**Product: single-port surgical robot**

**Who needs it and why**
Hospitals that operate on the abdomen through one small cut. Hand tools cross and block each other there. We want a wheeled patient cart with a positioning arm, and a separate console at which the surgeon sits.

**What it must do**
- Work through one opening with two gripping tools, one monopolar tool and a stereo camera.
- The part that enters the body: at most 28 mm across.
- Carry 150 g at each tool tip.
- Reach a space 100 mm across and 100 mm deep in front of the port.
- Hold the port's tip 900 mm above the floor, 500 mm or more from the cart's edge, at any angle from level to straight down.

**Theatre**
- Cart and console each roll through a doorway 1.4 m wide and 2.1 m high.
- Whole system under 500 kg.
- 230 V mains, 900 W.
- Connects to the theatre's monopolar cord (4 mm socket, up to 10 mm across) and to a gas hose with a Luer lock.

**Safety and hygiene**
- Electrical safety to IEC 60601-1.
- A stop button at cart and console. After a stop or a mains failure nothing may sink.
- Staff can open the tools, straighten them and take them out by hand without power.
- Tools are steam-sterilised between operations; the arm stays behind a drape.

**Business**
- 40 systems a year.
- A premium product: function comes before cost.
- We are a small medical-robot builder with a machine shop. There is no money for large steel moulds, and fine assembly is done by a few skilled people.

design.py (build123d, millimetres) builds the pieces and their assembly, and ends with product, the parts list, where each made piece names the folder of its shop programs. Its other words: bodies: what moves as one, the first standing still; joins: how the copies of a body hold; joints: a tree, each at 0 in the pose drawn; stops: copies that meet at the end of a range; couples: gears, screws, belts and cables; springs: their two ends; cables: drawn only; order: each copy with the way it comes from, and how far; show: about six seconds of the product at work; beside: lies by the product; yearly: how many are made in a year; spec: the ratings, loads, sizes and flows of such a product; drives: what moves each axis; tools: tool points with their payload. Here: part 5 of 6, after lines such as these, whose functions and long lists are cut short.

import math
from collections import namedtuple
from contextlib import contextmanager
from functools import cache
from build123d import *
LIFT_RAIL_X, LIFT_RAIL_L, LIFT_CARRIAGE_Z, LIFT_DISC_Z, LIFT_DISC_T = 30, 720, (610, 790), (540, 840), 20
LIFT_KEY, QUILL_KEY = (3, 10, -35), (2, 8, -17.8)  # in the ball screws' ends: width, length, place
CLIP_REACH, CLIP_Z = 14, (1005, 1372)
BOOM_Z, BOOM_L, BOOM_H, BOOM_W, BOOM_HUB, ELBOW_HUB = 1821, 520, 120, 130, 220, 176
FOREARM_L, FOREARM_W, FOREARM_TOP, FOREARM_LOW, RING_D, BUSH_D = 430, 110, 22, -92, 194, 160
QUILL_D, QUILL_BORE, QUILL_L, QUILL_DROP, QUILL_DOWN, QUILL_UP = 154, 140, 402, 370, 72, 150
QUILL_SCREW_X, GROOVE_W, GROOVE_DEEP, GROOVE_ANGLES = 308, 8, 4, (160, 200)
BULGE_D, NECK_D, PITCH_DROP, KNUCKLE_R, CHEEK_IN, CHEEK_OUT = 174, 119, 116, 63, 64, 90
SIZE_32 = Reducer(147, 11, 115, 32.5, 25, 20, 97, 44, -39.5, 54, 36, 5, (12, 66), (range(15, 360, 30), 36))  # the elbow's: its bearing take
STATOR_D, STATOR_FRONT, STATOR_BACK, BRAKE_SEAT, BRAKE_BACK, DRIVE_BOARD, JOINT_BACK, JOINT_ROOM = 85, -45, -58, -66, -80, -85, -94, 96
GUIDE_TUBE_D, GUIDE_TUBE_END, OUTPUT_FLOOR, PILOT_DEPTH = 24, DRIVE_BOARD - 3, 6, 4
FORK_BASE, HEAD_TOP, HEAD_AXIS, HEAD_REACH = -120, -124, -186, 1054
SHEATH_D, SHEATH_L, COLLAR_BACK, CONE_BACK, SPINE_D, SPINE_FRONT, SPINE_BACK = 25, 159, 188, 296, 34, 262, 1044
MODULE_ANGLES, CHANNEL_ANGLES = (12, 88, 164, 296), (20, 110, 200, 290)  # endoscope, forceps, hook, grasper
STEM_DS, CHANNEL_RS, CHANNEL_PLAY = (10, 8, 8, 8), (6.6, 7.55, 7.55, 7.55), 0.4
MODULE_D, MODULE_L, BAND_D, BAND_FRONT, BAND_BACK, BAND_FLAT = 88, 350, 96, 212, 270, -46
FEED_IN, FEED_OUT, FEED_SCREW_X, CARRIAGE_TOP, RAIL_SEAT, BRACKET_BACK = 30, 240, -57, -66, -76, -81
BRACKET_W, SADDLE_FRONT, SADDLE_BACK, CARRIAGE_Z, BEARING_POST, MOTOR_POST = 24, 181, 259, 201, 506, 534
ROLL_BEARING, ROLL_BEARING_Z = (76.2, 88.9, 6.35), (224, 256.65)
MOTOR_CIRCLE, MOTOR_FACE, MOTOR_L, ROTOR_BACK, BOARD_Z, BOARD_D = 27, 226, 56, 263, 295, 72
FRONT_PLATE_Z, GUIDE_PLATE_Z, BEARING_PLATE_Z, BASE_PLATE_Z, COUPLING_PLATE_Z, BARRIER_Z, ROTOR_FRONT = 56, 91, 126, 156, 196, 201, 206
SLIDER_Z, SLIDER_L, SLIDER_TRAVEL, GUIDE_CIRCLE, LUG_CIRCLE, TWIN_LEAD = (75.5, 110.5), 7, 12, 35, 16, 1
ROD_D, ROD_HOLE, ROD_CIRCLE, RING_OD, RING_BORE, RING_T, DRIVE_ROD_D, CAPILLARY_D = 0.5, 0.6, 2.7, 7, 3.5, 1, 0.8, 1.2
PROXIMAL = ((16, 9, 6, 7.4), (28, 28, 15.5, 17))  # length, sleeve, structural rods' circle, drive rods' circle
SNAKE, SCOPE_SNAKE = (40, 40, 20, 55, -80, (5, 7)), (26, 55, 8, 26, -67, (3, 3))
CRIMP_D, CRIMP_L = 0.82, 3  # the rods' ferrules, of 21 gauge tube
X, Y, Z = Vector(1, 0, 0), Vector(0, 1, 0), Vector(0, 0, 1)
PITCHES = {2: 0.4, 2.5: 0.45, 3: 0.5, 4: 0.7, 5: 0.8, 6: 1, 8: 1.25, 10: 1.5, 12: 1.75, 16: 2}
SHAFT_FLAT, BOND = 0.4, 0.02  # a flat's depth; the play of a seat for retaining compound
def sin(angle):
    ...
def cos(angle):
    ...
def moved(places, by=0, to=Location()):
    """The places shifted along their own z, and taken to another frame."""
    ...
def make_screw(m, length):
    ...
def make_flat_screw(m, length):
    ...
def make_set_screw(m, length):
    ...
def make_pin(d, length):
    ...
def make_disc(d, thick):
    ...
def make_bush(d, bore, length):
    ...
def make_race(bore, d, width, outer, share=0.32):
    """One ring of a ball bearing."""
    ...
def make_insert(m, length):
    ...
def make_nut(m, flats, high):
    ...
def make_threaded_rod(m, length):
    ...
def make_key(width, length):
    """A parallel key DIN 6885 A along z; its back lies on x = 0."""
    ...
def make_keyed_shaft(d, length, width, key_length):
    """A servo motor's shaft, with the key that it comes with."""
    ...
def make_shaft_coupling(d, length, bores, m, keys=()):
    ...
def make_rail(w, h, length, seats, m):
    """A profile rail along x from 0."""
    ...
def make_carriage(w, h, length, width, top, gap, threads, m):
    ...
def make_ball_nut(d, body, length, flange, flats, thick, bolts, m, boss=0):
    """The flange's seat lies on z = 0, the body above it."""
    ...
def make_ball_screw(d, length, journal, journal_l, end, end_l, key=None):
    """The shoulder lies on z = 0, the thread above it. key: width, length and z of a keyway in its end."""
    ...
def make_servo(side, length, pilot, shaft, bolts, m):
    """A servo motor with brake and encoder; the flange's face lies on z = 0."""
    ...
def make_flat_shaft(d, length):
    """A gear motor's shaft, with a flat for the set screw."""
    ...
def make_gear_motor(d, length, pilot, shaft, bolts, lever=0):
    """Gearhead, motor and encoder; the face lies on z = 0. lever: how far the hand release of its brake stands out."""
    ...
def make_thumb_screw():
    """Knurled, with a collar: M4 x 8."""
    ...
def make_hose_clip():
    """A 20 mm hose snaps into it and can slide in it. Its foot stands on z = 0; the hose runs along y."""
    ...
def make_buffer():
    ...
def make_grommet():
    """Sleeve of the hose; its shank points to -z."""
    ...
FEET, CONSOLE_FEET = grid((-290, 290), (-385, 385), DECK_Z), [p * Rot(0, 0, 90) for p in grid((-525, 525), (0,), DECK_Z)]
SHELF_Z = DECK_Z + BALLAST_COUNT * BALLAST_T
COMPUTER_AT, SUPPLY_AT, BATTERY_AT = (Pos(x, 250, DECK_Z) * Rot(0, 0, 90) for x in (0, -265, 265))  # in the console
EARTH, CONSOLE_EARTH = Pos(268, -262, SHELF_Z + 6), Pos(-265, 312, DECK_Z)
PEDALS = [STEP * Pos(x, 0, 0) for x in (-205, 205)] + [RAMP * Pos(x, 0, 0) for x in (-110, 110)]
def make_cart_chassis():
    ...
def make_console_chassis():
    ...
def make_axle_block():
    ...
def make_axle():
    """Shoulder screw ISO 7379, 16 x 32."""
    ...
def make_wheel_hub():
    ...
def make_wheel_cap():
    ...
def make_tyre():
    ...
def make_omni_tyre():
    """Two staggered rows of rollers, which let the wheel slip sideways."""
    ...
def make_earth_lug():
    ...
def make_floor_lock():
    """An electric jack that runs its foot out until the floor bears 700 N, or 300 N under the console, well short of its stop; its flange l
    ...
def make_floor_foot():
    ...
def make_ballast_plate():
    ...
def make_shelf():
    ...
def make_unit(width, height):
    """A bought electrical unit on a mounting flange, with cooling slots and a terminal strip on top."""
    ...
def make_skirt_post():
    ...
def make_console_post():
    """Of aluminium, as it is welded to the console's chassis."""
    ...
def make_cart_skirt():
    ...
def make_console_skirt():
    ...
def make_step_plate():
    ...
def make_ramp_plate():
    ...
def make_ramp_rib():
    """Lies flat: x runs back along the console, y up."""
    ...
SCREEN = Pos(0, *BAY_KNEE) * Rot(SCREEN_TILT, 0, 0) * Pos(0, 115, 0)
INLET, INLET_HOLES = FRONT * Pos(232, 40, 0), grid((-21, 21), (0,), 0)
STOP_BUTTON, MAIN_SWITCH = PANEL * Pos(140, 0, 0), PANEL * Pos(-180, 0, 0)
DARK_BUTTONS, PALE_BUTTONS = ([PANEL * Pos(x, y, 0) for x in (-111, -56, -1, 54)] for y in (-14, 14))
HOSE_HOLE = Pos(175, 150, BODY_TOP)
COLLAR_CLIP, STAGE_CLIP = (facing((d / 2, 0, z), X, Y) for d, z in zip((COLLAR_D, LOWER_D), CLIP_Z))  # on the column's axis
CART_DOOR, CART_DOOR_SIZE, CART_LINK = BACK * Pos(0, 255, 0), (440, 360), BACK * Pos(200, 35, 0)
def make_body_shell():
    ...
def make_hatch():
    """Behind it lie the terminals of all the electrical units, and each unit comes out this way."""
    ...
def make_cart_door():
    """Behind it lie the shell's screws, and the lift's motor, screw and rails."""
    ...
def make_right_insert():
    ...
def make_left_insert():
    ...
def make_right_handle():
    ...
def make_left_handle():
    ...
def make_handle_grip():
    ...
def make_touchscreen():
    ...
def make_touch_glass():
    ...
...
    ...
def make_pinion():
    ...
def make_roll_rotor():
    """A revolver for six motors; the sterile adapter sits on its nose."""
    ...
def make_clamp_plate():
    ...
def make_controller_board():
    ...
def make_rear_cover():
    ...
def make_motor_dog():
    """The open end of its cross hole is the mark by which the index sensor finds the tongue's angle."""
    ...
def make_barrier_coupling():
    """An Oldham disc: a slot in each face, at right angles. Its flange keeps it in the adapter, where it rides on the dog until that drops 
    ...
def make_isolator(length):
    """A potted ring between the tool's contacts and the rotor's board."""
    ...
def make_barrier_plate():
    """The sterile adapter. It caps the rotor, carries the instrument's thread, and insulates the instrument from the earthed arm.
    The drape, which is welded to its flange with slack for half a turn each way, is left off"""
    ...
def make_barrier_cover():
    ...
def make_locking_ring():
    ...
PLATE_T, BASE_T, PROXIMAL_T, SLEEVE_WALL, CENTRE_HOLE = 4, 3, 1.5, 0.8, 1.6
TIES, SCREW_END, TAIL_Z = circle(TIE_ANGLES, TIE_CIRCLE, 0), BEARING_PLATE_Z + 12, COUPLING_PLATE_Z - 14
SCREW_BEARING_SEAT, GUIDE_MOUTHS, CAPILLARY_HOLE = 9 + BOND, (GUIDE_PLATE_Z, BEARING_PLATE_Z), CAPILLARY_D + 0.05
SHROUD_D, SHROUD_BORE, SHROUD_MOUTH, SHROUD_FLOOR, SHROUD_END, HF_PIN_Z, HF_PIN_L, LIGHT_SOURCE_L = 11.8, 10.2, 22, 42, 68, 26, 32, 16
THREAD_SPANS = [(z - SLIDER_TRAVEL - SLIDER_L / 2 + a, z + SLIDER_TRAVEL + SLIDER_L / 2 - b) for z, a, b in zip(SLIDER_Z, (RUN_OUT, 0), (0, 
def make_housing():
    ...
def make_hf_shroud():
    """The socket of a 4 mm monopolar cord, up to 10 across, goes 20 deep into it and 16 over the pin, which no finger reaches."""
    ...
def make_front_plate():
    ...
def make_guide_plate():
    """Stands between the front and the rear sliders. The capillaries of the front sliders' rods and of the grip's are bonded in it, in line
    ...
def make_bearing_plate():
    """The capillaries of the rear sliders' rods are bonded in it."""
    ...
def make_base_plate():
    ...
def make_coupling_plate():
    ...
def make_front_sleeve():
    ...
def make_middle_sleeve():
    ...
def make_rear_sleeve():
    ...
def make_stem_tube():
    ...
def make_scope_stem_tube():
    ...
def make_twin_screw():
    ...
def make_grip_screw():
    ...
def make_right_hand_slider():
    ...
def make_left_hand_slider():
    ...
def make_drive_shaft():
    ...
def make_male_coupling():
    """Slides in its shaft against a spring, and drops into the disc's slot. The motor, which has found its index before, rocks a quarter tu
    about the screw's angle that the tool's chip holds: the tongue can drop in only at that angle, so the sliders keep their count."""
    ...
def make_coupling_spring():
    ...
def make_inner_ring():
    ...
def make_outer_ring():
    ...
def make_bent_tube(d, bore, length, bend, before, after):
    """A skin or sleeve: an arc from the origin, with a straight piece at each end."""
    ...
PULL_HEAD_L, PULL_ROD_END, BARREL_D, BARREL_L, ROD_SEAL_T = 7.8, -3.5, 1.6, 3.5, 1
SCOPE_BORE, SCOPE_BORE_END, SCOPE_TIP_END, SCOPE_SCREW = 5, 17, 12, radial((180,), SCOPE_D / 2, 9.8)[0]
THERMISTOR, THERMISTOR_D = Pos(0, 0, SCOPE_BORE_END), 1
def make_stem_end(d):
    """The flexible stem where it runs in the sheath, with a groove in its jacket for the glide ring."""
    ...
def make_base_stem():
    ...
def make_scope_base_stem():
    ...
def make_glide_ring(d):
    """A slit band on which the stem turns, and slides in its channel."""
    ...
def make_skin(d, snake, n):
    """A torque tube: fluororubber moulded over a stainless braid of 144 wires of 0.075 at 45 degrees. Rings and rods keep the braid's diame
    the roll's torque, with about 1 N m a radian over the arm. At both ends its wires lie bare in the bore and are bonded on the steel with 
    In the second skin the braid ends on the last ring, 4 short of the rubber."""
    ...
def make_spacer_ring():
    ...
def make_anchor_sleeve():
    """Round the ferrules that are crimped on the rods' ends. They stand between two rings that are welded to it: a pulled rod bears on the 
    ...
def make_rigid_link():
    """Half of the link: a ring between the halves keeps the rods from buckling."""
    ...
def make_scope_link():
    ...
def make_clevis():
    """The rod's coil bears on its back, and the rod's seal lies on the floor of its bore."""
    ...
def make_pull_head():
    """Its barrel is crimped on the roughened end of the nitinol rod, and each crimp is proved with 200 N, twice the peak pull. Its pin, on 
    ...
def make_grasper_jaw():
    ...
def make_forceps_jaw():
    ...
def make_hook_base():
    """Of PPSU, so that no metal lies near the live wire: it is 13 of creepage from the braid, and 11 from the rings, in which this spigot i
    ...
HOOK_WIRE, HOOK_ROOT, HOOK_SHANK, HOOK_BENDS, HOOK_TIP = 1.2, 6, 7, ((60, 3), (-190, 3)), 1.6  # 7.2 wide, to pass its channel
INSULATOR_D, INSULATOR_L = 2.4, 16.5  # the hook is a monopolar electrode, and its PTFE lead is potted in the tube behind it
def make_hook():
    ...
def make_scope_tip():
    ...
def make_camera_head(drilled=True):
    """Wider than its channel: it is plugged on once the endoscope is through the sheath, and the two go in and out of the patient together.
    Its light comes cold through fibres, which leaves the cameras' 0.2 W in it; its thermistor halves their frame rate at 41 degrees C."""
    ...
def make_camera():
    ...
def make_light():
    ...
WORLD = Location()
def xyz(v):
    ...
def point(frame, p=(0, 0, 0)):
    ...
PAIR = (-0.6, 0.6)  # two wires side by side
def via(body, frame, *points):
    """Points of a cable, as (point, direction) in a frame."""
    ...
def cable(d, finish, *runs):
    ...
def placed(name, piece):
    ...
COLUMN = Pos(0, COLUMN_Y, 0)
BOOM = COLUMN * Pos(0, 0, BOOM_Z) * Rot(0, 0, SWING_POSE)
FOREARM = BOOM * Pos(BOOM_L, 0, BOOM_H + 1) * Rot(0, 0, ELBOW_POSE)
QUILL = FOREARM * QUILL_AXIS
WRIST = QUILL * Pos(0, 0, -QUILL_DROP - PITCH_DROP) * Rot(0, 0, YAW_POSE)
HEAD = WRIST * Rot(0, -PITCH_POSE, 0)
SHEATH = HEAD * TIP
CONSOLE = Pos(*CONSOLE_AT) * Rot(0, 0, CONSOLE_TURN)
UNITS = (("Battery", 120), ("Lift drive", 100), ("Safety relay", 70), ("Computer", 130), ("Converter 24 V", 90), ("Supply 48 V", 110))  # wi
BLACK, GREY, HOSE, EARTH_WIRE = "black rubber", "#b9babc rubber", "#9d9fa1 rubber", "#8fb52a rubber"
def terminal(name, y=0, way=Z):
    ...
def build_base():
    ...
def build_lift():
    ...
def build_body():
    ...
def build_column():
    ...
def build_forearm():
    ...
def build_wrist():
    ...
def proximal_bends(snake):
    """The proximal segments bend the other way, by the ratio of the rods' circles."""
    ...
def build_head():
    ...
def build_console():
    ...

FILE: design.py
# Supply: 230 V at the fused inlet feeds a 48 V 12.5 A medical supply, and that the battery unit, which charges its cells, gives the peaks and bridges a mains failure. A converter makes 24 V 25 A of its 48 V.
# The inlet's earth goes to a screw in the shelf, and through its bolts to chassis, mast and arm. The rocker on the panel wakes the battery unit; it carries no load.
# The motors' 48 V (81 A peak) and 24 V (14 A peak) pass the two 100 A contactors of the safety relay, which the stop buttons on cart and console and the computer's watchdog open (two loops).
# That cuts the motors and sets all ten brakes. The logic's 24 V (3 A) doesn't pass them: drives, boards, encoders, cameras and lights stay on, and every position is kept.
# After a stop, the first dark button feeds the brakes of swing, elbow and yaw, which gravity doesn't turn, for as long as it is held; each feed motor's brake has a lever, and each instrument screw a slot.
# Lift motor (11 A, 33 A peak), its brake and encoder: the lift drive on the shelf. Quill motor (5 A, 8 A peak), its brake and encoder: the drive in the forearm.
# Swing, elbow, yaw, pitch (10 A peak each), their brakes and both encoders of each: one ring servo drive in each joint. Swing, elbow and quill get 48 V, logic 24 V and CAN through the hollow shafts, yaw and pitch through the hoses.
# Both 24 V rails, CAN and video run in the hoses to the head's distribution board, which has five fused outlets (4 A and 0.5 A). One feeds the head's controller board: it drives the four feed motors,
# and their brakes in pairs on its two other channels, whose encoder inputs read the feeds' home switches; its index input reads the endoscope's limit switch. The others feed the boards in the rotors: each drives six motors (0.5 A peak each), reads their encoders
# and the roll's home magnet and the five dogs' index sensors (logic's 24 V), and through a 4 kV isolator and the sterile adapter's contacts the chip in the tool's plug, which keeps the tool's kind and its screws' angles.
# In the first rotor the camera adapter is that isolator. It also makes the cameras' 3.3 V and the light source's 350 mA from the logic's 24 V, reads the camera head's thermistor, and sends both pictures up one pair.
# The hook's pin takes the cord of the theatre's HF generator.
# Floor locks (24 V 1 A), touchscreen and buttons go to the computer; the console's locks, masters, pedals and monitor to its own, which a second inlet and a 24 V supply feed.
# A battery unit across that supply's output charges from it, and takes over in a mains failure.
# The loose mains cords, and the cord between the two link sockets (data, video, stop loops), are left off
def lay_cables():
    links = (("Supply 48 V", "Battery"), ("Battery", "Converter 24 V"), ("Battery", "Safety relay"), ("Converter 24 V", "Computer"), ("Converter 24 V", "Safety relay"), ("Safety relay", "Lift drive"), ("Computer", "Safety relay"))
    for k, (a, b) in enumerate(links):
        start, end = terminal(a, 15 * k - 50), terminal(b, 15 * k - 50, -Z)
        cable(6, BLACK, via("cart", WORLD, start, (((start[0][0] + end[0][0]) / 2, start[0][1], SHELF_Z + 205), X * (end[0][0] - start[0][0])), end))
    cable(8, BLACK, via("cart", INLET, ((-21, 0, -30), -Z)), via("cart", WORLD, ((226, -325, 290), Z), ((210, -285, 345), Y), terminal("Supply 48 V", -80, -Z)))
    to_lug = lambda place: via("cart", place, ((0, 38, 22), -Z), ((0, 16, 3), -Y))
    cable(3, EARTH_WIRE, via("cart", INLET, ((21, 0, -30), -Z)), via("cart", WORLD, ((268, -260, 232), Y)), to_lug(EARTH))
    cable(3, EARTH_WIRE, via("cart", CONSOLE * CONSOLE_INLET, ((21, 0, -30), -Z)), via("cart", CONSOLE, ((-258, 326, 205), -Z), ((-265, 330, 160), -Z)), to_lug(CONSOLE * CONSOLE_EARTH))
    for place, depth, name, y in ((STOP_BUTTON, 40, "Safety relay", -80), (SCREEN, 35, "Computer", -80), (MAIN_SWITCH, 32, "Battery", -80), (DARK_BUTTONS[0], 32, "Safety relay", -68)):
        cable(5, BLACK, via("cart", place, ((0, 0, -depth), -Z)), via("cart", WORLD, terminal(name, y, -Z)))
    for place in DARK_BUTTONS[1:] + PALE_BUTTONS:
        cable(4, BLACK, via("cart", place, ((0, 0, -32), -Z)), via("cart", WORLD, terminal("Computer", -68, -Z)))
    for name, y in (("Computer", 85), ("Safety relay", 70)):
        cable(5, BLACK, via("cart", CART_LINK, ((0, 0, -32), -Z)), via("cart", WORLD, ((-190, 250 - y, 270), -Y), ((-130, y - 110, 370), (1, -1, 0)), terminal(name, y, -Z)))
    for foot in FEET:
        x, y = (math.copysign(1, v) for v in (foot.position.X, foot.position.Y))
        cable(4, BLACK, via("cart", foot, ((0, -31 * y, 50), -Y * y)), via("cart", WORLD, ((250 * x, 314 * y, 170), Z), ((180 * x, 160 * y - 140, 390), (-x, -y / 2, 0)), terminal("Computer", 56 * y, -Z)))
    cable(7, BLACK, via("cart", WORLD, terminal("Lift drive", 80), ((-60, -30, 370), (1, 0.6, 0)), ((70, 50, 250), (0.2, 0.5, -1))), via("cart", COLUMN * LIFT_AXIS, ((0, -30, BLOCK_LOW - 100), Y)))
    under = lambda frame, x, y, way: via(*frame, ((x, y, DRIVE_BOARD - 2), Z * way))
    swing, elbow, yaw, pitch = ("stage", COLUMN * SWING_DRIVE), ("boom", BOOM * ELBOW_DRIVE), ("quill", QUILL * YAW_DRIVE), ("wrist", WRIST * PITCH_DRIVE)
    cable(8, BLACK, via("cart", WORLD, terminal("Safety relay", 80), ((-110, 0, 420), (-0.4, 1, -0.2)), ((-130, 110, 300), Y)), via("stage", COLUMN, *(((*LIFT_CABLE_AT, z), Z) for z in (LIFT_DISC_Z[0] - 60, LIFT_DISC_Z[1] + 200))), under(swing, -23, 0, 1))
    in_boom = lambda y: via("boom", BOOM, ((75, y, HOSE_Z), X), ((140, y, HOSE_Z), X), ((250, 23 + y, 14), X), ((445, 23 + y, 10), X))
    in_forearm = lambda y: (via("boom", BOOM, ((BOOM_L - 30, y + 6, 6.5), X)) + via("forearm", FOREARM, ((0, y, -100), Z), ((0, y, -6), Z), ((22, y, 14), X), ((122, y, 14), X), ((140, y, -6), -Z)))
    cable(6, BLACK, under(swing, -22, 10, -1), via("stage", COLUMN * SWING_DRIVE, ((-12, 5, JOINT_BACK - 12), X)), via("boom", COLUMN * SWING_DRIVE, ((0, 0, JOINT_BACK + 4), Z)), via("boom", BOOM, ((0, 0, 0), Z)), in_boom(4),
          via(*elbow, ((-41, 23, DRIVE_BOARD - 3), (1, -0.4, 0.3))))
    cable(5, BLACK, under(elbow, -24, -22, -1), via("boom", BOOM, ((BOOM_L - 9, -8, 6.5), (1, 0.9, 0))), in_forearm(-4.5)[1:], via("forearm", FOREARM, ((158, -4.5, -58), X)), via("forearm", FOREARM * QUILL_DRIVE, ((-15, -10, 30), Y)))
    cable(5, BLACK, via("forearm", FOREARM * QUILL_DRIVE, ((25, -10, 32), -Y)), via("forearm", FOREARM, ((QUILL_SCREW_X - 30, 0, -55), X)))
    connector = lambda body, place, z: via(body, place, ((0, 0, z), -Z))
    clipped = lambda body, clip: via(body, COLUMN * clip, *(((0, y, CLIP_REACH), Y) for y in (-10, 10)))
    cable(20, HOSE, via("cart", WORLD, terminal("Safety relay", 60), ((110, -70, 520), (1, 0.3, 0)), ((255, 20, 380), (0.3, 0.5, -1)), ((255, 130, 280), Y), ((235, 215, 420), Z)),  # a loop for the lift's travel
          via("cart", HOSE_HOLE, ((0, 0, -30), Z), ((0, 0, 20), Z)), clipped("cart", COLLAR_CLIP), clipped("stage", STAGE_CLIP), via("stage", WORLD, ((120, 118, 1540), (-0.1, -0.35, 1))),
          via("boom", BOOM, ((-222, -4, -15), (-0.3, 0, 1)), ((-202, 0, HOSE_Z - 4), (1, 0, 0.25)), ((-BOOM_HUB / 2 - 30, 0, HOSE_Z), X)), connector("boom", BOOM * BOOM_HOSE, BOOM_CONNECTOR[1]))
    branch = (MAST_BACK + 5, 0, MAST_OUTLETS[0] - 6.5), Z
    cable(8, HOSE, connector("boom", BOOM * BOOM_HOSE, BOOM_CONNECTOR[0]), in_boom(-4), in_forearm(3.5), via("forearm", FOREARM, ((215, 10, -42), X), ((MAST_BACK - 5, 0, MOTOR_ROOF - 4), Z), ((MAST_BACK - 5, 0, FOREARM_TOP + 14), Z), ((MAST_BACK + 4, 0, 90), Z), branch))
    for place in MAST_HOSES:  # the trunk's wires divide, and run on into both hoses
        cable(5, BLACK, via("forearm", FOREARM, branch), via("forearm", FOREARM * place, ((0, 0, -14), Z), ((0, 0, 3), Z)))
    cable(12, HOSE, via("forearm", FOREARM * MAST_HOSES[0], *(((x, 0, ELBOW_GLAND_AXIS), X) for x in (4, ELBOW_GLAND_L))),  # a loop of 340: the quill's lower end needs 235 of it, the upper 310
          via("forearm", FOREARM, ((366, 22, 222), (0.45, -0.35, 1)), ((422, -4, 272), X), ((472, -3, 215), -Z)), via("quill", QUILL * CAP_HOLE, ((0, 0, GLAND_L + 10), -Z), ((0, 0, 3), -Z)))
    cable(8, BLACK, via("quill", QUILL * CAP_HOLE, ((0, 0, 3), -Z), ((0, 0, -40), -Z)), via("quill", QUILL, ((-10, 45, -40), -Z), ((0, -40, -150), -Z)), under(yaw, -23, 0, 1))  # slack behind the gland
    cable(5, BLACK, under(yaw, -22, 10, -1), via(*yaw, ((-12, 5, JOINT_BACK - 12), X)), via("wrist", WRIST, ((0, 0, PITCH_DROP + 88), -Z), ((0, 0, PITCH_DROP - 24), -Z), ((0, -22, KNUCKLE_R + 15), -Y), ((0, -42, KNUCKLE_R - 2), -Z), ((0, -43, 47), -Z)))
    plug = lambda body, board, angle: via(body, board, *(((PLUG_CIRCLE * cos(angle), PLUG_CIRCLE * sin(angle), z), -Z) for z in (13, 7)))
    to_board = lambda side, z, angle: via("head", HEAD, ((-66, side * 48, z), X), ((72, side * 48, z), X), ((86, side * 38, z), -Y * side)) + plug("head", HEAD * HEAD_BOARD, angle)
    on_hub = lambda place, way: via("head", HEAD * HUB_BOARD, ((*place, HUB_PLUG_H), Z * way))
    cable(6, BLACK, connector("head", HEAD * HEAD_HOSE, HEAD_CONNECTOR[0]), via("head", HEAD, ((88, 36, -142), (-0.6, 1, 0)), ((55, 70, -140), -X), ((18, 72, -140), -X)), on_hub(HUB_INLET, -1))
    cable(5, BLACK, on_hub(HUB_OUTLETS[4], 1), via("head", HEAD, ((56, 65, -160), (1, -0.3, 0)), ((90, 26, -152), (0.2, -1, 0.3))), via("head", HEAD * HEAD_BOARD, ((*SUPPLY_PLUG, HUB_PLUG_H), -Z)))
    cable(18, HOSE, via("forearm", FOREARM * MAST_HOSES[1], ((0, 0, 3), Z), ((0, 0, GLAND_L + 3), Z)), via("forearm", FOREARM, ((292, -120, MAST_OUTLETS[1] - 22), (0, -1, -0.8)), ((315, -174, 70), -Z), ((350, -150, -70), (0.2, 0.3, -1))),
          via("quill", QUILL, ((-40, -112, -270), -Z)), via("wrist", WRIST, ((190, -18, 35), -Z)), connector("head", HEAD * HEAD_HOSE, HEAD_CONNECTOR[1]))
    loops = ((((-165, -5, -25), (1, 0, -0.7)),), (((-150, -205, -235), (1, 0.2, -0.7)), ((-50, -95, -320), (0.4, 1, 0))), (((-120, -50, -400), (1, 0.3, 0.3)), ((-45, 15, -320), (0, 0.3, 1))), (((-160, 110, -15), (1, -1, -0.3)),))
    inside = ((((-77, 10, -156), Y), ((-74, 48, -156), (0.4, 1, 0)), ((-56, 66, -156), X)), (((-62, -12, -224), Y), ((-50, 40, -218), (0, 1, 0.6)), ((-30, 60, -186), (0.3, 0.3, 1))),
              (((-50, 46, -214), (0.6, 0.4, 1)), ((-14, 60, -188), (0.6, 0.2, 1))), (((-76, 46, -150), (0.6, 1, 0)), ((-50, 70, -150), X), ((-4, 71, -152), X)))  # in the head's cover
    for k, (angle, hole, loop, way, outlet) in enumerate(zip(MODULE_ANGLES, (HEAD_LEADS[n] for n in (1, 2, 3, 0)), loops, inside, HUB_OUTLETS), 1):
        frame, back = SHEATH * module_frame(angle), MOTOR_POST + POST_T + FEED_MOTOR_L
        cable(5, GREY, via(f"rotor {k}", frame, ((*SUPPLY_PLUG, BOARD_Z + HUB_PLUG_H), Z), ((0, 14, BOARD_Z + 32), (0, -1, 1))), via(f"slider {k}", frame, ((0, 0, MODULE_L - 4), Z), ((0, 0, MODULE_L + 50), Z)), via("head", HEAD, *loop),
              via("head", HEAD * hole, ((0, 0, 12), -Z), ((0, 0, -12), -Z)), via("head", HEAD, *way), on_hub(outlet, -1))
        cable(4, GREY, via("head", frame * FEED_AXIS, ((0, 0, back), Z), ((-15, 0, back + 13), -X)), via("head", SHEATH * Rot(0, 0, angle), ((70, 0, 905), -X)),
              via("head", SHEATH * Rot(0, 0, angle), ((SPINE_D / 2 + 3.5, 0, HEAD_REACH + HEAD_SECTIONS[0][0] - 2), Z), ((SPINE_D / 2 + 3.5, 0, HEAD_REACH + HEAD_SECTIONS[0][0] + 8), Z)),
              to_board(-1 if sin(angle) > 0 else 1, -186 - 3 * k, FEED_PLUGS[k - 1]))
        on_board = lambda a, way: via("head", HEAD * HEAD_BOARD, ((PLUG_CIRCLE * cos(a), PLUG_CIRCLE * sin(a), 7), Z * way))
        cable(1.4, BLACK, on_board(FEED_PLUGS[k - 1], 1), on_board(BRAKE_PLUGS[k - 1], -1))  # the brake's pair branches off
        for apart in PAIR:  # the switches' wires join the motor's lead in its terminal cap; the limit switch's branch off to the index input
            beside = frame * Pos(0, apart, 0)
            cable(1, BLACK, via("head", beside * HOME_SWITCH, ((8, 0, 3), X), ((25, -5.5, 3), X)), via("head", beside * FEED_AXIS, ((-16, 14, back - 20), Z), ((-9, 10, back + 9), (1, -0.6, 0)), ((0, 5, back), -Z)))
            if k == 1:
                cable(1, BLACK, via("head", beside * LIMIT_SWITCH, ((0, 0, 1 - LIMIT_SWITCH_L), -Z), ((14, 0, -4 - LIMIT_SWITCH_L), X), ((90, 0, -7), X)), via("head", beside, ((BRACKET_BACK - 2, 4, MOTOR_POST), Z)),
                      via("head", beside * FEED_AXIS, ((-15, -8, back), Z), ((-8, -7, back + 8), X), ((0, -5, back), -Z)))
                cable(1, BLACK, on_board(FEED_PLUGS[0], 1), via("head", HEAD * HEAD_BOARD * Pos(apart, 0, 0), ((*INDEX_PLUG, 7), -Z)))
    port = lambda y: via("cart", CONSOLE * COMPUTER_AT, ((0, y, UNITS[3][1] + 10), -Z))
    supply = lambda y, way: via("cart", CONSOLE * SUPPLY_AT, ((0, y, UNITS[4][1] + 10), Z * way))
    cable(8, BLACK, via("cart", CONSOLE * CONSOLE_INLET, ((-21, 0, -30), -Z)), via("cart", CONSOLE, ((-286, 310, 260), -Y)), supply(40, -1))
    cable(6, BLACK, supply(-70, 1), via("cart", CONSOLE, ((-150, 250, 275), X)), port(95))
    cable(6, BLACK, supply(-40, 1), via("cart", CONSOLE, ((0, 325, 250), X)), via("cart", CONSOLE * BATTERY_AT, ((0, 40, UNITS[4][1] + 10), -Z)))  # behind the computer
    to_link = via("cart", CONSOLE * CONSOLE_LINK, ((0, 0, -32), Z))
    cable(5, BLACK, via("cart", CONSOLE * CONSOLE_STOP, ((0, 0, -40), -Z)), via("cart", CONSOLE, ((290, -280, 745), Y), ((290, -100, 728), Y), ((290, 150, 690), (0, 1, -0.8)), ((275, 290, 450), -Z)), to_link)
    cable(6, BLACK, via("cart", CONSOLE * COMPUTER_AT, ((0, -88, UNITS[3][1] + 10), Z)), via("cart", CONSOLE, ((180, 280, 290), X)), to_link)
    for foot in CONSOLE_FEET:
        x = math.copysign(1, foot.position.X)
        cable(4, BLACK, via("cart", CONSOLE, ((foot.position.X - 31 * x, 0, 135), -X * x), ((420 * x, 110, 130), (-x, 1.5, 0)), ((350 * x, 190, 200), Z), ((200 * x, 262, 320), -X * x)), port(-20 * x))
    for master, hole, y in zip((*MASTERS, None), DESK_HOLES, (60, -60, 0)):
        cable(5, BLACK, via("cart", CONSOLE * master, ((0, 80, 5), Y)) if master else [], via("cart", CONSOLE * hole, ((0, 0, 0), -Z), ((0, 0, -20), -Z)), via("cart", CONSOLE, *([((hole.position.X, 110, 700), (0, 1, -0.5)), ((hole.position.X, 250, 590), (0, 0.5, -1))] if master else [((0, 235, 900), -Z), ((0, 250, 700), -Z)]), ((-y, 265, 480), -Z)), port(y))
    for master in MASTERS:  # the grip's own lead
        cable(3, BLACK, via("cart", CONSOLE * master, ((-22, -140, 120), (-1, 0, 0.5)), ((-62, -112, 185), (0, 0.3, 1)), ((-44, -50, 222), (0.2, 1, 0)), ((-28, 12, 168), (0.3, 0.4, -1))))
    for pedal, y in zip(PEDALS, (80, -80, 40, -40)):
        cable(4, BLACK, via("cart", CONSOLE * pedal, ((0, 0, 0), -Z), ((0, 20, -26), Y)), via("cart", CONSOLE, *([((pedal.position.X, -270, 68), (0, 1, 0.3)), ((pedal.position.X, -215, 96), (0, 1, 0.4))] if pedal.position.Y < -300 else []), ((pedal.position.X, -110, 120), Y), ((-y, 140, 150), Y), ((-y, 200, 215), Z)), port(y))


for build in (build_base, build_lift, build_body, build_column, build_forearm, build_wrist, build_head, build_console, lay_cables):
    build()

# ---------------------------------------------------------------- the product

if __name__ == "__main__":
    assembly = Compound(children=[
        *placed("Cart chassis", make_cart_chassis()),  # Cart chassis
        *placed("Lift mast", make_lift_mast()),  # Lift mast
        *placed("Axle block", make_axle_block()),  # Axle block
        *placed("Omni wheel hub", make_wheel_hub()),  # Omni wheel hub
        *placed("Omni tyre", make_omni_tyre()),  # Omni tyre
        *placed("Axle", make_axle()),  # Axle
        *placed("Wheel cap", make_wheel_cap()),  # Wheel cap
        *placed("Wheel hub", make_wheel_hub()),  # Wheel hub
        *placed("Tyre", make_tyre()),  # Tyre
        *placed("Floor lock", make_floor_lock()),  # Floor lock
        *placed("Floor lock foot", make_floor_foot()),  # Floor lock foot
        *placed("Skirt post", make_skirt_post()),  # Skirt post
        *placed("Ballast plate", make_ballast_plate()),  # Ballast plate
        *placed("Shelf", make_shelf()),  # Shelf
        *placed("Toothed washer", make_bush(8, 4.3, 0.7)),  # Toothed washer
        *placed("Earth lug", make_earth_lug()),  # Earth lug
        *placed("Battery", make_unit(76, UNITS[0][1])),  # Battery
        *placed("Lift drive", make_unit(76, UNITS[1][1])),  # Lift drive
        *placed("Safety relay", make_unit(76, UNITS[2][1])),  # Safety relay
        *placed("Computer", make_unit(76, UNITS[3][1])),  # Computer
        *placed("Converter 24 V", make_unit(76, UNITS[4][1])),  # Converter 24 V
        *placed("Supply 48 V", make_unit(76, UNITS[5][1])),  # Supply 48 V
        *placed("Lift rail", make_rail(LIFT_RAIL_W, 17.5, LIFT_RAIL_L, LIFT_RAIL_SEATS, 5)),  # Lift rail
        *placed("Lift block", make_lift_block()),  # Lift block
        *placed("Bearing 3201 outer ring", make_race(12, 32, 15.9, True, 0.47)),  # Bearing 3201 outer ring
        *placed("Bearing 3201 inner ring", make_race(12, 32, 15.9, False, 0.47)),  # Bearing 3201 inner ring
        *placed("Lift nut", make_ball_nut(20, 36, 40, 58, 44, 10, LIFT_NUT_BOLTS, 6)),  # Lift nut
        *placed("Lift screw", make_ball_screw(20, 480, 12.008, 16, 10, 27, LIFT_KEY)),  # Lift screw
        *placed("Lift key", make_key(*LIFT_KEY[:2])),  # Lift key
        *placed("Lift coupling", make_shaft_coupling(32, 38, (14, 10), 5, (5, LIFT_KEY[0]))),  # Lift coupling
        *placed("Lift motor", make_servo(60, 130, 50, 14, SERVO_BOLTS, 5)),  # Lift motor
        *placed("Lift motor shaft", make_keyed_shaft(14, 46, 5, 16)),  # Lift motor shaft
        *placed("Buffer", make_buffer()),  # Buffer
        *placed("Lift carrier", make_lift_carrier()),  # Lift carrier
        *placed("Lift carriage", make_carriage(LIFT_RAIL_W, 17.5, 77, 44, 30, 4.6, LIFT_CARRIAGE_THREADS, 5)),  # Lift carriage
        *placed("Lift disc", make_lift_disc()),  # Lift disc
        *placed("Mast cap", make_mast_cap()),  # Mast cap
        *placed("Lower stage", make_lower_stage()),  # Lower stage
        *placed("Cart skirt", make_cart_skirt()),  # Cart skirt
        *placed("Body shell", make_body_shell()),  # Body shell
        *placed("Right insert", make_right_insert()),  # Right insert
        *placed("Insert M4x5", make_insert(4, 5)),  # Insert M4x5
        *placed("Washer M4", make_bush(9, 4.3, 0.8)),  # Washer M4
        *placed("Right handle", make_right_handle()),  # Right handle
        *placed("Insert M8x12", make_insert(8, 12)),  # Insert M8x12
        *placed("Handle grip", make_handle_grip()),  # Handle grip
        *placed("Washer M8", make_bush(16, 8.4, 1.6)),  # Washer M8
        *placed("Left insert", make_left_insert()),  # Left insert
        *placed("Left handle", make_left_handle()),  # Left handle
        *placed("Touchscreen", make_touchscreen()),  # Touchscreen
        *placed("Touchscreen glass", make_touch_glass()),  # Touchscreen glass
        *placed("Stop button", make_stop_button()),  # Stop button
        *placed("Main switch", make_rocker()),  # Main switch
        *placed("Dark button", make_button(16, 22, 7)),  # Dark button
        *placed("Pale button", make_button(16, 22, 5)),  # Pale button
        *placed("Mains inlet", make_mains_inlet()),  # Mains inlet
        *placed("Link socket", make_link_socket()),  # Link socket
        *placed("Panel nut M22", make_nut(22, 27, 4)),  # Panel nut M22
        *placed("Panel nut M16", make_nut(16, 19, 4)),  # Panel nut M16
        *placed("Hose sleeve", make_grommet()),  # Hose sleeve
        *placed("Large washer M8", make_bush(24, 8.4, 2)),  # Large washer M8
        *placed("Cart door", make_cart_door()),  # Cart door
        *placed("Hose clip", make_hose_clip()),  # Hose clip
        *placed("Hatch", make_hatch()),  # Hatch
        *placed("Swing housing", make_swing_housing()),  # Swing housing
        *placed("Joint motor stator", make_motor_stator()),  # Joint motor stator
        *placed("Reducer 100 case", make_reducer_case()),  # Reducer 100 case
        *placed("Reducer 100 output", make_reducer_output()),  # Reducer 100 output
        *placed("Reducer 100 wave generator", make_wave_generator()),  # Reducer 100 wave generator
        *placed("Rotor shaft", make_rotor_shaft()),  # Rotor shaft
        *placed("Joint motor rotor", make_bush(61, 51, 15)),  # Joint motor rotor
        *placed("Brake", make_brake()),  # Brake
        *placed("Brake disc", make_bush(63, 48, 7)),  # Brake disc
        *placed("Encoder ring", make_bush(58, 48, 2)),  # Encoder ring
        *placed("Joint servo drive", make_ring_drive()),  # Joint servo drive
        *placed("Swing bearing outer ring", make_swing_ring(True)),  # Swing bearing outer ring
        *placed("Swing bearing inner ring", make_swing_ring(False)),  # Swing bearing inner ring
        *placed("Swing shim", make_swing_shim()),  # Swing shim
        *placed("Column foot", make_column_foot()),  # Column foot
        *placed("Guide tube", make_guide_tube()),  # Guide tube
        *placed("Output encoder ring", make_bush(28, GUIDE_TUBE_D + 0.05, 3)),  # Output encoder ring
        *placed("Tie rod", make_threaded_rod(10, 410)),  # Tie rod
        *placed("Upper stage", make_upper_stage()),  # Upper stage
        *placed("Boom", make_boom()),  # Boom
        *placed("Elbow reducer case", make_reducer_case(SIZE_32)),  # Elbow reducer case
        *placed("Elbow reducer output", make_reducer_output(SIZE_32)),  # Elbow reducer output
        *placed("Elbow reducer wave generator", make_wave_generator(SIZE_32)),  # Elbow reducer wave generator
        *placed("Elbow shaft", make_elbow_shaft()),  # Elbow shaft
        *placed("Boom cover", make_boom_cover()),  # Boom cover
        *placed("Boom connector", make_connector(25, *BOOM_CONNECTOR, 30)),  # Boom connector
        *placed("Gusset", make_gusset()),  # Gusset
        *placed("Nut M10", make_nut(10, 16, 8.4)),  # Nut M10
        *placed("Hub cap", make_hub_cap()),  # Hub cap
        *placed("Forearm", make_forearm()),  # Forearm
        *placed("Elbow tube", make_elbow_tube()),  # Elbow tube
        *placed("Forearm lid", make_forearm_lid()),  # Forearm lid
        *placed("Quill bush", make_quill_bush()),  # Quill bush
        *placed("Plain bush", make_plain_bush()),  # Plain bush
        *placed("Bearing 708 outer ring", make_race(8, 22, 7, True, 0.47)),  # Bearing 708 outer ring
        *placed("Bearing 708 inner ring", make_race(8, 22, 7, False, 0.47)),  # Bearing 708 inner ring
        *placed("Quill nut", make_ball_nut(10, 19, MAST_ROOF - QUILL_UP - QUILL_TOP - CAP_T, 36, 23, 6, QUILL_NUT_BOLTS, 4)),  # Quill nut
        *placed("Quill screw", make_ball_screw(10, 270, 8.005, 7, 8, 16, QUILL_KEY)),  # Quill screw
        *placed("Quill key", make_key(*QUILL_KEY[:2])),  # Quill key
        *placed("Quill coupling", make_shaft_coupling(19, 22, (8, 8), 3, (2, QUILL_KEY[0]))),  # Quill coupling
        *placed("Quill motor", make_servo(60, 70, 50, 8, SERVO_BOLTS, 5)),  # Quill motor
        *placed("Quill motor shaft", make_keyed_shaft(8, 34, 2, 8)),  # Quill motor shaft
        *placed("Quill drive", make_quill_drive()),  # Quill drive
        *placed("Forearm cover", make_forearm_cover()),  # Forearm cover
        *placed("Yaw housing", make_yaw_housing()),  # Yaw housing
        *placed("Quill", make_quill()),  # Quill
        *placed("Quill cap", make_quill_cap()),  # Quill cap
        *placed("Nut bracket", make_nut_bracket()),  # Nut bracket
        *placed("Quill mast", make_quill_mast()),  # Quill mast
        *placed("Hose gland", make_hose_gland()),  # Hose gland
        *placed("Elbow gland", make_elbow_gland()),  # Elbow gland
        *placed("Wrist plate", make_wrist_plate()),  # Wrist plate
        *placed("Knuckle", make_knuckle()),  # Knuckle
        *placed("Reducer 160 case", make_reducer_case()),  # Reducer 160 case
        *placed("Reducer 160 output", make_reducer_output()),  # Reducer 160 output
        *placed("Reducer 160 wave generator", make_wave_generator()),  # Reducer 160 wave generator
        *placed("Pitch encoder", make_disc(29.9, 1.6)),  # Pitch encoder
        *placed("Knuckle lid", make_knuckle_lid()),  # Knuckle lid
        *placed("Bearing 6802 outer ring", make_race(15, 24, 5, True)),  # Bearing 6802 outer ring
        *placed("Bearing 6802 inner ring", make_race(15, 24, 5, False)),  # Bearing 6802 inner ring
        *placed("Fork", make_fork()),  # Fork
        *placed("Fork pilot", make_fork_pilot()),  # Fork pilot
        *placed("Pivot pin", make_pivot_pin()),  # Pivot pin
        *placed("Encoder magnet", make_disc(6, 2.5)),  # Encoder magnet
        *placed("Head spacer", make_head_spacer()),  # Head spacer
        *placed("Head core", make_head_core()),  # Head core
        *placed("Short board spacer", make_bush(5, 3.2, 6)),  # Short board spacer
        *placed("Controller board", make_controller_board()),  # Controller board
        *placed("Distribution board", make_distribution_board()),  # Distribution board
        *placed("Spine", make_spine()),  # Spine
        *placed("Fin", make_fin()),  # Fin
        *placed("Feed bracket", make_feed_bracket()),  # Feed bracket
        *placed("Feed rail", make_rail(9, 6.5, RAIL_L, FEED_RAIL_SEATS, 3)),  # Feed rail
        *placed("Feed carriage", make_carriage(9, 6.5, 39.9, 20, 10, 2, FEED_CARRIAGE_THREADS, 3)),  # Feed carriage
        *placed("Home switch", make_home_switch()),  # Home switch

        *placed("Limit switch", make_disc(4, LIMIT_SWITCH_L)),  # Limit switch
        *placed("Roll stator", make_roll_stator()),  # Roll stator
        *placed("Bearing 76x89 outer ring", make_race(*ROLL_BEARING, True, 0.47)),  # Bearing 76x89 outer ring
        *placed("Bearing 76x89 inner ring", make_race(*ROLL_BEARING, False, 0.47)),  # Bearing 76x89 inner ring
        *placed("Saddle", make_saddle()),  # Saddle
        *placed("Feed nut", make_ball_nut(8, 14, 16, 27, 18, 3.5, FEED_NUT_BOLTS, 3, 3.5)),  # Feed nut
        *placed("Feed screw", make_ball_screw(8, 300, 6.005, 5, 5, 11)),  # Feed screw
        *placed("Roll rotor", make_roll_rotor()),  # Roll rotor
        *placed("Index sensor", make_disc(INDEX_D, INDEX_L)),  # Index sensor
        *placed("Fast gear motor 16", make_gear_motor(16, MOTOR_L, 5.95, MOTOR_SHAFT, MOTOR_THREADS)),  # Fast gear motor 16
        *placed("Fast gear motor 16 shaft", make_flat_shaft(MOTOR_SHAFT, 24)),  # Fast gear motor 16 shaft
        *placed("Motor dog", make_motor_dog()),  # Motor dog
        *placed("Gear motor 16", make_gear_motor(16, MOTOR_L, 5.95, MOTOR_SHAFT, MOTOR_THREADS)),  # Gear motor 16
        *placed("Gear motor 16 shaft", make_flat_shaft(MOTOR_SHAFT, 24)),  # Gear motor 16 shaft
        *placed("Pinion", make_pinion()),  # Pinion
        *placed("Dowel 4x12", make_pin(4, 12)),  # Dowel 4x12
        *placed("Contact socket", make_disc(15.9, SOCKET_L)),  # Contact socket
        *placed("Ring gear", make_ring_gear()),  # Ring gear
        *placed("Clamp plate", make_clamp_plate()),  # Clamp plate
        *placed("Camera adapter", make_isolator(ADAPTER_L)),  # Camera adapter
        *placed("Tool isolator", make_isolator(ISOLATOR_L)),  # Tool isolator
        *placed("Long board spacer", make_bush(5, 3.2, BOARD_Z - ROTOR_BACK - 3)),  # Long board spacer
        *placed("Rear cover", make_rear_cover()),  # Rear cover
        *placed("Home magnet", make_disc(4, 2)),  # Home magnet
        *placed("Bearing 686 outer ring", make_race(6, 13, 5, True)),  # Bearing 686 outer ring
        *placed("Bearing 686 inner ring", make_race(6, 13, 5, False)),  # Bearing 686 inner ring
        *placed("Thrust spacer", make_bush(8, 5.1, 3)),  # Thrust spacer
        *placed("Feed coupling", make_shaft_coupling(12, 16, (5, 4), 3)),  # Feed coupling
        *placed("Gear motor 22", make_gear_motor(22, FEED_MOTOR_L, 12.95, 4, FEED_MOTOR_THREADS, 9)),  # Gear motor 22
        *placed("Gear motor 22 shaft", make_pin(4, 24)),  # Gear motor 22 shaft
        *placed("Barrier plate", make_barrier_plate()),  # Barrier plate
        *placed("Barrier coupling", make_barrier_coupling()),  # Barrier coupling
        *placed("Barrier cover", make_barrier_cover()),  # Barrier cover
        *placed("Contact bridge", make_disc(PLUG_D, ROTOR_FRONT - BARRIER_Z)),  # Contact bridge
        *placed("Guide cone", make_guide_cone()),  # Guide cone
        *placed("Sheath plate", make_sheath_plate()),  # Sheath plate
        *placed("Scope channel tube", make_scope_channel_tube()),  # Scope channel tube
        *placed("Channel tube", make_channel_tube()),  # Channel tube
        *placed("Sheath", make_sheath()),  # Sheath
        *placed("Sheath collar", make_sheath_collar()),  # Sheath collar
        *placed("Sheath seal", make_sheath_seal()),  # Sheath seal
        *placed("Scope duckbill", make_duckbill(STEM_DS[0])),  # Scope duckbill
        *placed("Duckbill", make_duckbill(STEM_DS[1])),  # Duckbill
        *placed("Stopcock", make_stopcock()),  # Stopcock
        *placed("Thumb screw", make_thumb_screw()),  # Thumb screw
        *placed("Head cover", make_head_cover()),  # Head cover
        *placed("Head connector", make_connector(21, *HEAD_CONNECTOR)),  # Head connector
        *placed("Coupling plate", make_coupling_plate()),  # Coupling plate
        *placed("Tool plug", make_disc(TOOL_PLUG_D, BARRIER_Z - COUPLING_PLATE_Z)),  # Tool plug
        *placed("Dowel 4x8", make_pin(4, 8)),  # Dowel 4x8
        *placed("Locking ring", make_locking_ring()),  # Locking ring
        *placed("Instrument tie rod", make_threaded_rod(4, 150)),  # Instrument tie rod
        *placed("Rear sleeve", make_rear_sleeve()),  # Rear sleeve
        *placed("Base plate", make_base_plate()),  # Base plate
        *placed("Scope inner sleeve", make_bent_tube(PROXIMAL[0][1], PROXIMAL[0][1] - 2 * SLEEVE_WALL, PROXIMAL[0][0], proximal_bends(SCOPE_SNAKE)[0], 0, PROXIMAL_T)),  # Scope inner sleeve
        *placed("Inner ring", make_inner_ring()),  # Inner ring
        *placed("Scope outer sleeve", make_bent_tube(PROXIMAL[1][1], PROXIMAL[1][1] - 2 * SLEEVE_WALL, PROXIMAL[1][0], proximal_bends(SCOPE_SNAKE)[1], 0, PROXIMAL_T)),  # Scope outer sleeve
        *placed("Outer ring", make_outer_ring()),  # Outer ring
        *placed("Middle sleeve", make_middle_sleeve()),  # Middle sleeve
        *placed("Bearing plate", make_bearing_plate()),  # Bearing plate
        *placed("Bearing 684 outer ring", make_race(4, 9, 4, True)),  # Bearing 684 outer ring
        *placed("Bearing 684 inner ring", make_race(4, 9, 4, False)),  # Bearing 684 inner ring
        *placed("Guide plate", make_guide_plate()),  # Guide plate
        *placed("Twin screw", make_twin_screw()),  # Twin screw
        *placed("Right-hand slider", make_right_hand_slider()),  # Right-hand slider
        *placed("Left-hand slider", make_left_hand_slider()),  # Left-hand slider
        *placed("Dowel 3x70", make_pin(3, 70)),  # Dowel 3x70
        *placed("Drive shaft", make_drive_shaft()),  # Drive shaft
        *placed("Coupling spring", make_coupling_spring()),  # Coupling spring
        *placed("Male coupling", make_male_coupling()),  # Male coupling
        *placed("Spring pin", make_pin(1.5, 6)),  # Spring pin
        *placed("Front sleeve", make_front_sleeve()),  # Front sleeve
        *placed("Front plate", make_front_plate()),  # Front plate
        *placed("Nut M4", make_nut(4, 7, 3.2)),  # Nut M4
        *placed("Scope stem tube", make_scope_stem_tube()),  # Scope stem tube
        *placed("Housing", make_housing()),  # Housing
        *placed("Scope base stem", make_scope_base_stem()),  # Scope base stem
        *placed("Spacer ring", make_spacer_ring()),  # Spacer ring
        *placed("Scope stem end", make_stem_end(STEM_DS[0])),  # Scope stem end
        *placed("Scope glide ring", make_glide_ring(STEM_DS[0])),  # Scope glide ring
        *placed("Scope first skin", make_skin(STEM_DS[0], SCOPE_SNAKE, 0)),  # Scope first skin
        *placed("Ferrule", make_bush(CRIMP_D, ROD_D + 0.01, CRIMP_L)),  # Ferrule
        *placed("Anchor sleeve", make_anchor_sleeve()),  # Anchor sleeve
        *placed("Scope link", make_scope_link()),  # Scope link
        *placed("Scope second skin", make_skin(STEM_DS[0], SCOPE_SNAKE, 1)),  # Scope second skin
        *placed("Scope tip", make_scope_tip()),  # Scope tip
        *placed("Camera plug", make_disc(SCOPE_BORE - 0.05, 4)),  # Camera plug
        *placed("Camera head", make_camera_head()),  # Camera head
        *placed("Thermistor", make_disc(THERMISTOR_D, 1.5)),  # Thermistor
        *placed("Camera socket", make_disc(SCOPE_BORE - 0.05, 1)),  # Camera socket
        *placed("Camera", make_camera()),  # Camera
        *placed("Light", make_light()),  # Light
        *placed("Light source", make_disc(SCREW_BEARING_SEAT - 2 * BOND, LIGHT_SOURCE_L)),  # Light source
        *placed("Inner sleeve", make_bent_tube(PROXIMAL[0][1], PROXIMAL[0][1] - 2 * SLEEVE_WALL, PROXIMAL[0][0], proximal_bends(SNAKE)[0], 0, PROXIMAL_T)),  # Inner sleeve
        *placed("Outer sleeve", make_bent_tube(PROXIMAL[1][1], PROXIMAL[1][1] - 2 * SLEEVE_WALL, PROXIMAL[1][0], proximal_bends(SNAKE)[1], 0, PROXIMAL_T)),  # Outer sleeve
        *placed("Grip screw", make_grip_screw()),  # Grip screw
        *placed("Stem tube", make_stem_tube()),  # Stem tube
        *placed("Base stem", make_base_stem()),  # Base stem
        *placed("Stem end", make_stem_end(STEM_DS[1])),  # Stem end
        *placed("Glide ring", make_glide_ring(STEM_DS[1])),  # Glide ring
        *placed("First skin", make_skin(STEM_DS[1], SNAKE, 0)),  # First skin
        *placed("Rigid link", make_rigid_link()),  # Rigid link
        *placed("Second skin", make_skin(STEM_DS[1], SNAKE, 1)),  # Second skin
        *placed("Clevis", make_clevis()),  # Clevis
        *placed("Rod seal", make_bush(2.95, DRIVE_ROD_D, ROD_SEAL_T)),  # Rod seal
        *placed("Pull head", make_pull_head()),  # Pull head
        *placed("Dowel 1x3", make_pin(1, 3)),  # Dowel 1x3
        *placed("Forceps jaw", make_forceps_jaw()),  # Forceps jaw
        *placed("Dowel 1.5x5", make_pin(1.5, 5)),  # Dowel 1.5x5
        *placed("HF shroud", make_hf_shroud()),  # HF shroud
        *placed("HF pin", make_pin(4, HF_PIN_L)),  # HF pin
        *placed("Hook base", make_hook_base()),  # Hook base
        *placed("Hook insulator", make_bush(INSULATOR_D, HOOK_WIRE + 0.05, INSULATOR_L)),  # Hook insulator
        *placed("Hook", make_hook()),  # Hook
        *placed("Grasper jaw", make_grasper_jaw()),  # Grasper jaw
        *placed("Console chassis", make_console_chassis()),  # Console chassis
        *placed("Console post", make_console_post()),  # Console post
        *placed("Desk upright", make_desk_upright()),  # Desk upright
        *placed("Step plate", make_step_plate()),  # Step plate
        *placed("Ramp rib", make_ramp_rib()),  # Ramp rib
        *placed("Ramp plate", make_ramp_plate()),  # Ramp plate
        *placed("Supply 24 V", make_unit(76, UNITS[4][1])),  # Supply 24 V
        *placed("Console battery", make_unit(76, UNITS[4][1])),  # Console battery
        *placed("Console skirt", make_console_skirt()),  # Console skirt
        *placed("Pedal", make_pedal_base()),  # Pedal
        *placed("Pedal pad", make_pedal_pad()),  # Pedal pad
        *placed("Console shell", make_console_shell()),  # Console shell
        *placed("Desk plate", make_desk_plate()),  # Desk plate
        *placed("Desk arm", make_desk_arm()),  # Desk arm
        *placed("Monitor", make_monitor()),  # Monitor
        *placed("Monitor glass", make_monitor_glass()),  # Monitor glass
        *placed("Desk grommet", make_desk_grommet()),  # Desk grommet
        *placed("Master", make_master()),  # Master
        *placed("Console door", make_console_door()),  # Console door
        *placed("Flat screw M3x10", make_flat_screw(3, 10)),  # Flat screw M3x10
        *placed("Flat screw M4x8", make_flat_screw(4, 8)),  # Flat screw M4x8
        *placed("Flat screw M4x10", make_flat_screw(4, 10)),  # Flat screw M4x10
        *placed("Flat screw M4x12", make_flat_screw(4, 12)),  # Flat screw M4x12
        *placed("Flat screw M4x16", make_flat_screw(4, 16)),  # Flat screw M4x16
        *placed("Flat screw M5x16", make_flat_screw(5, 16)),  # Flat screw M5x16
        *placed("Flat screw M6x16", make_flat_screw(6, 16)),  # Flat screw M6x16
        *placed("Screw M2x5", make_screw(2, 5)),  # Screw M2x5
        *placed("Screw M2x8", make_screw(2, 8)),  # Screw M2x8
        *placed("Screw M3x8", make_screw(3, 8)),  # Screw M3x8
        *placed("Screw M3x10", make_screw(3, 10)),  # Screw M3x10
        *placed("Screw M3x12", make_screw(3, 12)),  # Screw M3x12
        *placed("Screw M3x14", make_screw(3, 14)),  # Screw M3x14
        *placed("Screw M3x18", make_screw(3, 18)),  # Screw M3x18
        *placed("Screw M3x20", make_screw(3, 20)),  # Screw M3x20
        *placed("Screw M3x25", make_screw(3, 25)),  # Screw M3x25
        *placed("Screw M3x40", make_screw(3, 40)),  # Screw M3x40
        *placed("Screw M4x6", make_screw(4, 6)),  # Screw M4x6
        *placed("Screw M4x8", make_screw(4, 8)),  # Screw M4x8
        *placed("Screw M4x10", make_screw(4, 10)),  # Screw M4x10
        *placed("Screw M4x12", make_screw(4, 12)),  # Screw M4x12
        *placed("Screw M4x16", make_screw(4, 16)),  # Screw M4x16
        *placed("Screw M4x20", make_screw(4, 20)),  # Screw M4x20
        *placed("Screw M5x12", make_screw(5, 12)),  # Screw M5x12
        *placed("Screw M5x16", make_screw(5, 16)),  # Screw M5x16
        *placed("Screw M5x20", make_screw(5, 20)),  # Screw M5x20
        *placed("Screw M5x25", make_screw(5, 25)),  # Screw M5x25
        *placed("Screw M6x16", make_screw(6, 16)),  # Screw M6x16
        *placed("Screw M6x20", make_screw(6, 20)),  # Screw M6x20
        *placed("Screw M6x25", make_screw(6, 25)),  # Screw M6x25
        *placed("Screw M8x20", make_screw(8, 20)),  # Screw M8x20
        *placed("Screw M8x22", make_screw(8, 22)),  # Screw M8x22
        *placed("Screw M8x25", make_screw(8, 25)),  # Screw M8x25
        *placed("Screw M8x30", make_screw(8, 30)),  # Screw M8x30
        *placed("Screw M8x35", make_screw(8, 35)),  # Screw M8x35
        *placed("Screw M8x55", make_screw(8, 55)),  # Screw M8x55
        *placed("Screw M8x75", make_screw(8, 75)),  # Screw M8x75
        *placed("Screw M10x100", make_screw(10, 100)),  # Screw M10x100
        *placed("Set screw M2x6", make_set_screw(2, 6)),  # Set screw M2x6
        *placed("Set screw M3x3", make_set_screw(3, 3)),  # Set screw M3x3
        *placed("Set screw M3x4", make_set_screw(3, 4)),  # Set screw M3x4
        *placed("Set screw M3x5", make_set_screw(3, 5)),  # Set screw M3x5
        *placed("Set screw M3x10", make_set_screw(3, 10)),  # Set screw M3x10
        *placed("Set screw M4x10", make_set_screw(4, 10)),  # Set screw M4x10
        *placed("Set screw M5x8", make_set_screw(5, 8)),  # Set screw M5x8
        *placed("Set screw M8x30", make_set_screw(8, 30)),  # Set screw M8x30
    ])

ALUMINIUM, STAINLESS, STEEL, ACETAL = "aluminium 6061-T6", "stainless steel 304", "mild steel S235", "acetal (POM)"
ARM_GREY, DARK, PALE_BLUE, SKIN = "#c6c8c9 paint", "#55575a paint", "#aec3de plastic", "#1d1d1f rubber"


def thread(male, d, pitch, start, end):
    return {"male": male, "d": d, "pitch": pitch, "from": [0, 0, start], "to": [0, 0, end]}


def tappings(m, depth, places):
    return [{"male": False, "d": m, "pitch": PITCHES[m], "from": xyz(p.position), "to": xyz(point(p, (0, 0, -depth)))} for p in places]


def made(material, finish, *names, **words):
    return {name: {"folder": name.lower().replace(" ", "_").replace("-", "_"), "material": material, "finish": finish, **words} for name in names}


def bought(what, material, finish, grams, **words):
    return {"bought": what, "material": material, "finish": finish, "grams": grams, **words}


def each(name, values):
    return {name.format(k): v for k, v in enumerate(values, 1) if v is not None}


ARM_AXES = ("lift", "swing", "elbow", "quill", "yaw", "pitch")

product = {
    "name": "Single-port continuum surgical robot",
    "yearly": 40,
    "pieces": {
        **made(STEEL, "dark grey paint", "Cart chassis", "Lift mast", "Mast cap", "Ballast plate", "Skirt post"),
        **made(ALUMINIUM, "dark grey paint", "Console chassis", "Console post", "Step plate", "Ramp plate", "Ramp rib", "Desk upright", "Desk arm", "Desk plate"),
        **made(ALUMINIUM, "aluminium", "Axle block", "Shelf", "Lift block", "Lift carrier", "Lift disc", "Rotor shaft", "Elbow shaft", "Guide tube", "Elbow tube", "Head core", "Roll rotor",
               "Clamp plate", "Front plate", "Guide plate", "Bearing plate", "Base plate", "Inner ring", "Outer ring", "Roll stator", "Front sleeve", "Middle sleeve", "Rear sleeve"),
        **made(STEEL, "steel", "Swing shim"),
        **made(ALUMINIUM, "aluminium", "Coupling plate", threads=tappings(4, BARRIER_Z - COUPLING_PLATE_Z, moved(TIES, BARRIER_Z))),
        **made("HDPE", "#6b6c6d plastic", "Cart skirt", "Console skirt"),
        **made("HDPE", "#f1f2f3 plastic", "Body shell", "Console shell"),
        **made("ABS", "#9b9d9e plastic", "Right insert", "Left insert"),
        **made("ABS", "#f1f2f3 plastic", "Hatch", "Cart door", "Console door"),
        **made("PA12", "#f1f2f3 paint", "Right handle", "Left handle"),
        **made(ALUMINIUM, ARM_GREY, "Lower stage", "Swing housing", "Upper stage", "Boom", "Hub cap", "Boom cover", "Gusset", "Forearm", "Forearm lid", "Forearm cover",
               "Quill cap", "Nut bracket", "Quill mast", "Yaw housing", "Wrist plate", "Knuckle", "Knuckle lid", "Fork", "Spine", "Fin"),
        **made(ALUMINIUM, ARM_GREY, "Column foot", threads=tappings(10, 24, moved(TIE_RODS, UPPER_FOOT + 20))),
        **made(ACETAL, "#c9cacb plastic", "Quill bush", "Plain bush"),
        **made(ALUMINIUM, "#c6c8c9 aluminium", "Quill"),
        **made("stainless steel 420", "stainless steel", "Grasper jaw", "Forceps jaw"),
        **made(STAINLESS, "blackened steel", "Pivot pin", "Fork pilot"),
        **made(ALUMINIUM, DARK, "Head spacer", "Feed bracket", "Saddle"),
        **made("PA12", ARM_GREY, "Head cover"),
        **made("PC-ABS", PALE_BLUE, "Rear cover"),
        **made("PPSU", PALE_BLUE, "Housing"),
        **made("PPSU", "#c9cacb plastic", "Hook base"),
        **made(ACETAL, "#ece8dc plastic", "Guide cone"),
        **made("brass C360", "brass", "Pinion"),
        **made("steel C45", "steel", "Ring gear"),
        **made("FR4", "green", "Controller board", "Distribution board"),
        **made("PC", "white plastic", "Barrier plate", threads=[thread(True, LOCK_D, LOCK_PITCH, LOCK_FRONT, LOCK_BACK), *tappings(3, 7.9, BARRIER_SCREWS)]),
        **made("PC", "white plastic", "Barrier cover"),
        **made(ACETAL, "white plastic", "Barrier coupling"),
        **made(ACETAL, PALE_BLUE, "Locking ring", threads=[thread(False, LOCK_D, LOCK_PITCH, LOCK_FRONT, BARRIER_FLANGE - 0.5)]),
        **made(STAINLESS, "stainless steel", "Motor dog", "Male coupling", "Drive shaft", "Stem tube", "Scope stem tube", "Sheath collar", "Spacer ring", "Anchor sleeve", "Rigid link",
               "Scope link", "Clevis", "Pull head", "Hook", "Scope tip", "Camera head", "Coupling spring", "Channel tube", "Scope channel tube"),
        **made(STAINLESS, "stainless steel", "Twin screw", threads=[thread(True, 6, TWIN_LEAD, *span) for span in THREAD_SPANS]),
        **made(STAINLESS, "stainless steel", "Grip screw", threads=[thread(True, 6, TWIN_LEAD, *THREAD_SPANS[1])]),
        **made(STAINLESS, "#5a5c5e stainless steel", "Sheath", "Sheath plate"),
        **made(STAINLESS, "#1d1d1f paint", "Base stem", "Scope base stem"),
        **made("phosphor bronze", "bronze", "Right-hand slider", "Left-hand slider", threads=[thread(False, 6, TWIN_LEAD, -SLIDER_L / 2, SLIDER_L / 2)]),
        **made("silicone", "white rubber", "Sheath seal"),
        "Axle": bought("shoulder screw ISO 7379 16 x 32", "steel", "zinc steel", 100, threads=[thread(True, 12, 1.75, 0, -18)]),
        "Wheel hub": bought("polyurethane wheel 110 x 36, plain bearing, 300 kg", "PA6", "white plastic", 160),
        "Tyre": bought("polyurethane wheel 110 x 36, plain bearing, 300 kg", "TPU", "#4a4b4c plastic", 240),
        "Omni wheel hub": bought("omni wheel 110 x 36, two rows of polyurethane rollers, plain bearing, 150 kg", "PA6", "white plastic", 190),
        "Omni tyre": bought("omni wheel 110 x 36, two rows of polyurethane rollers, plain bearing, 150 kg", "TPU", "#4a4b4c plastic", 260),
        "Earth lug": bought("ring terminal M4 for 1.5 mm2, tinned", "copper", "zinc steel", 1),
        "Toothed washer": bought("toothed lock washer DIN 6797 M4", "steel", "zinc steel", 0.15),
        "Desk grommet": bought("cable grommet for a 20 mm hole, 5 mm cable", "rubber EPDM", BLACK, 3),
        "Supply 24 V": bought("medical power supply 230 V to 24 V 10 A", "aluminium", "#8d9094 paint", 1300),
        "Console battery": bought("lithium iron phosphate backup battery unit 24 V 5 Ah, 10 A, with charger, fuse and protection", "aluminium", "#8d9094 paint", 2000),
        "Quill drive": bought("miniature servo drive 48 V 10 A with brake output and CAN", "aluminium", "#8d9094 paint", 70),
        "Thrust spacer": bought("spacer 8 x 5.1 x 3", "steel", "steel", 0.7),
        "Camera plug": bought("sealed micro camera plug 5 mm, twelve contacts and a fibre ferrule", "stainless steel", "stainless steel", 0.4),
        "Camera socket": bought("sealed micro camera socket 5 mm, twelve contacts and a fibre ferrule", "stainless steel", "stainless steel", 0.1),
        "Camera adapter": bought("stereo camera adapter 24 V 3 W: 3.3 V supply, LED driver 350 mA, thermistor input, one-wire line and video serialiser, all isolated for 4 kV", "ABS", "black plastic", 16),
        "Tool isolator": bought("medical isolator 3.3 V for a one-wire line and its supply, 4 kV, 8 mm creepage", "ABS", "black plastic", 9),
        "Contact socket": bought("spring-pin socket 16 x 8, twelve contacts within 7 mm, insulated", "PPS-GF40", "black plastic", 2.5),
        "Contact bridge": bought("feed-through 10 x 5, twelve spring pins within 7 mm", "PPS-GF40", "black plastic", 0.6),
        "Tool plug": bought("insulating contact pad 20 x 5, twelve contacts within 7 mm, with a memory chip", "PPS-GF40", "black plastic", 2.6),
        "HF shroud": bought("shrouded monopolar pin 4 mm for an HF cord, 4 kV", "PPSU", "black plastic", 3.5),
        "HF pin": bought("shrouded monopolar pin 4 mm for an HF cord, 4 kV", "stainless steel", "stainless steel", 3.2),
        "Hook insulator": bought("alumina tube 2.4 x 1.25 x 16.5", "glass", "#3a3b3d plastic", 0.25),
        "Rod seal": bought("silicone rod seal 3 x 0.8 x 1", "silicone", "white rubber", 0.01),
        "Spring pin": bought("slotted pin 1.5 x 6 to ISO 8752, stainless", "stainless steel", "stainless steel", 0.06),
        "Duckbill": bought("duckbill valve for an 8 mm trocar", "silicone", "white rubber", 0.1),
        "Scope duckbill": bought("duckbill valve for a 10 mm trocar", "silicone", "white rubber", 0.1),
        "Stopcock": bought("insufflation stopcock with Luer lock, M5", "stainless steel", "stainless steel", 9, threads=[thread(True, 5, 0.8, 0, -6)]),
        "Thumb screw": bought("knurled thumb screw M4 x 8, with collar, head 16 x 9.5", "stainless steel 303", "stainless steel", 8.4, threads=[thread(True, 4, 0.7, 0, -8)]),
        "Home switch": bought("flat inductive proximity switch 16 x 7 x 6, 3 to 30 V", "PBT-GF30", "black plastic", 2),
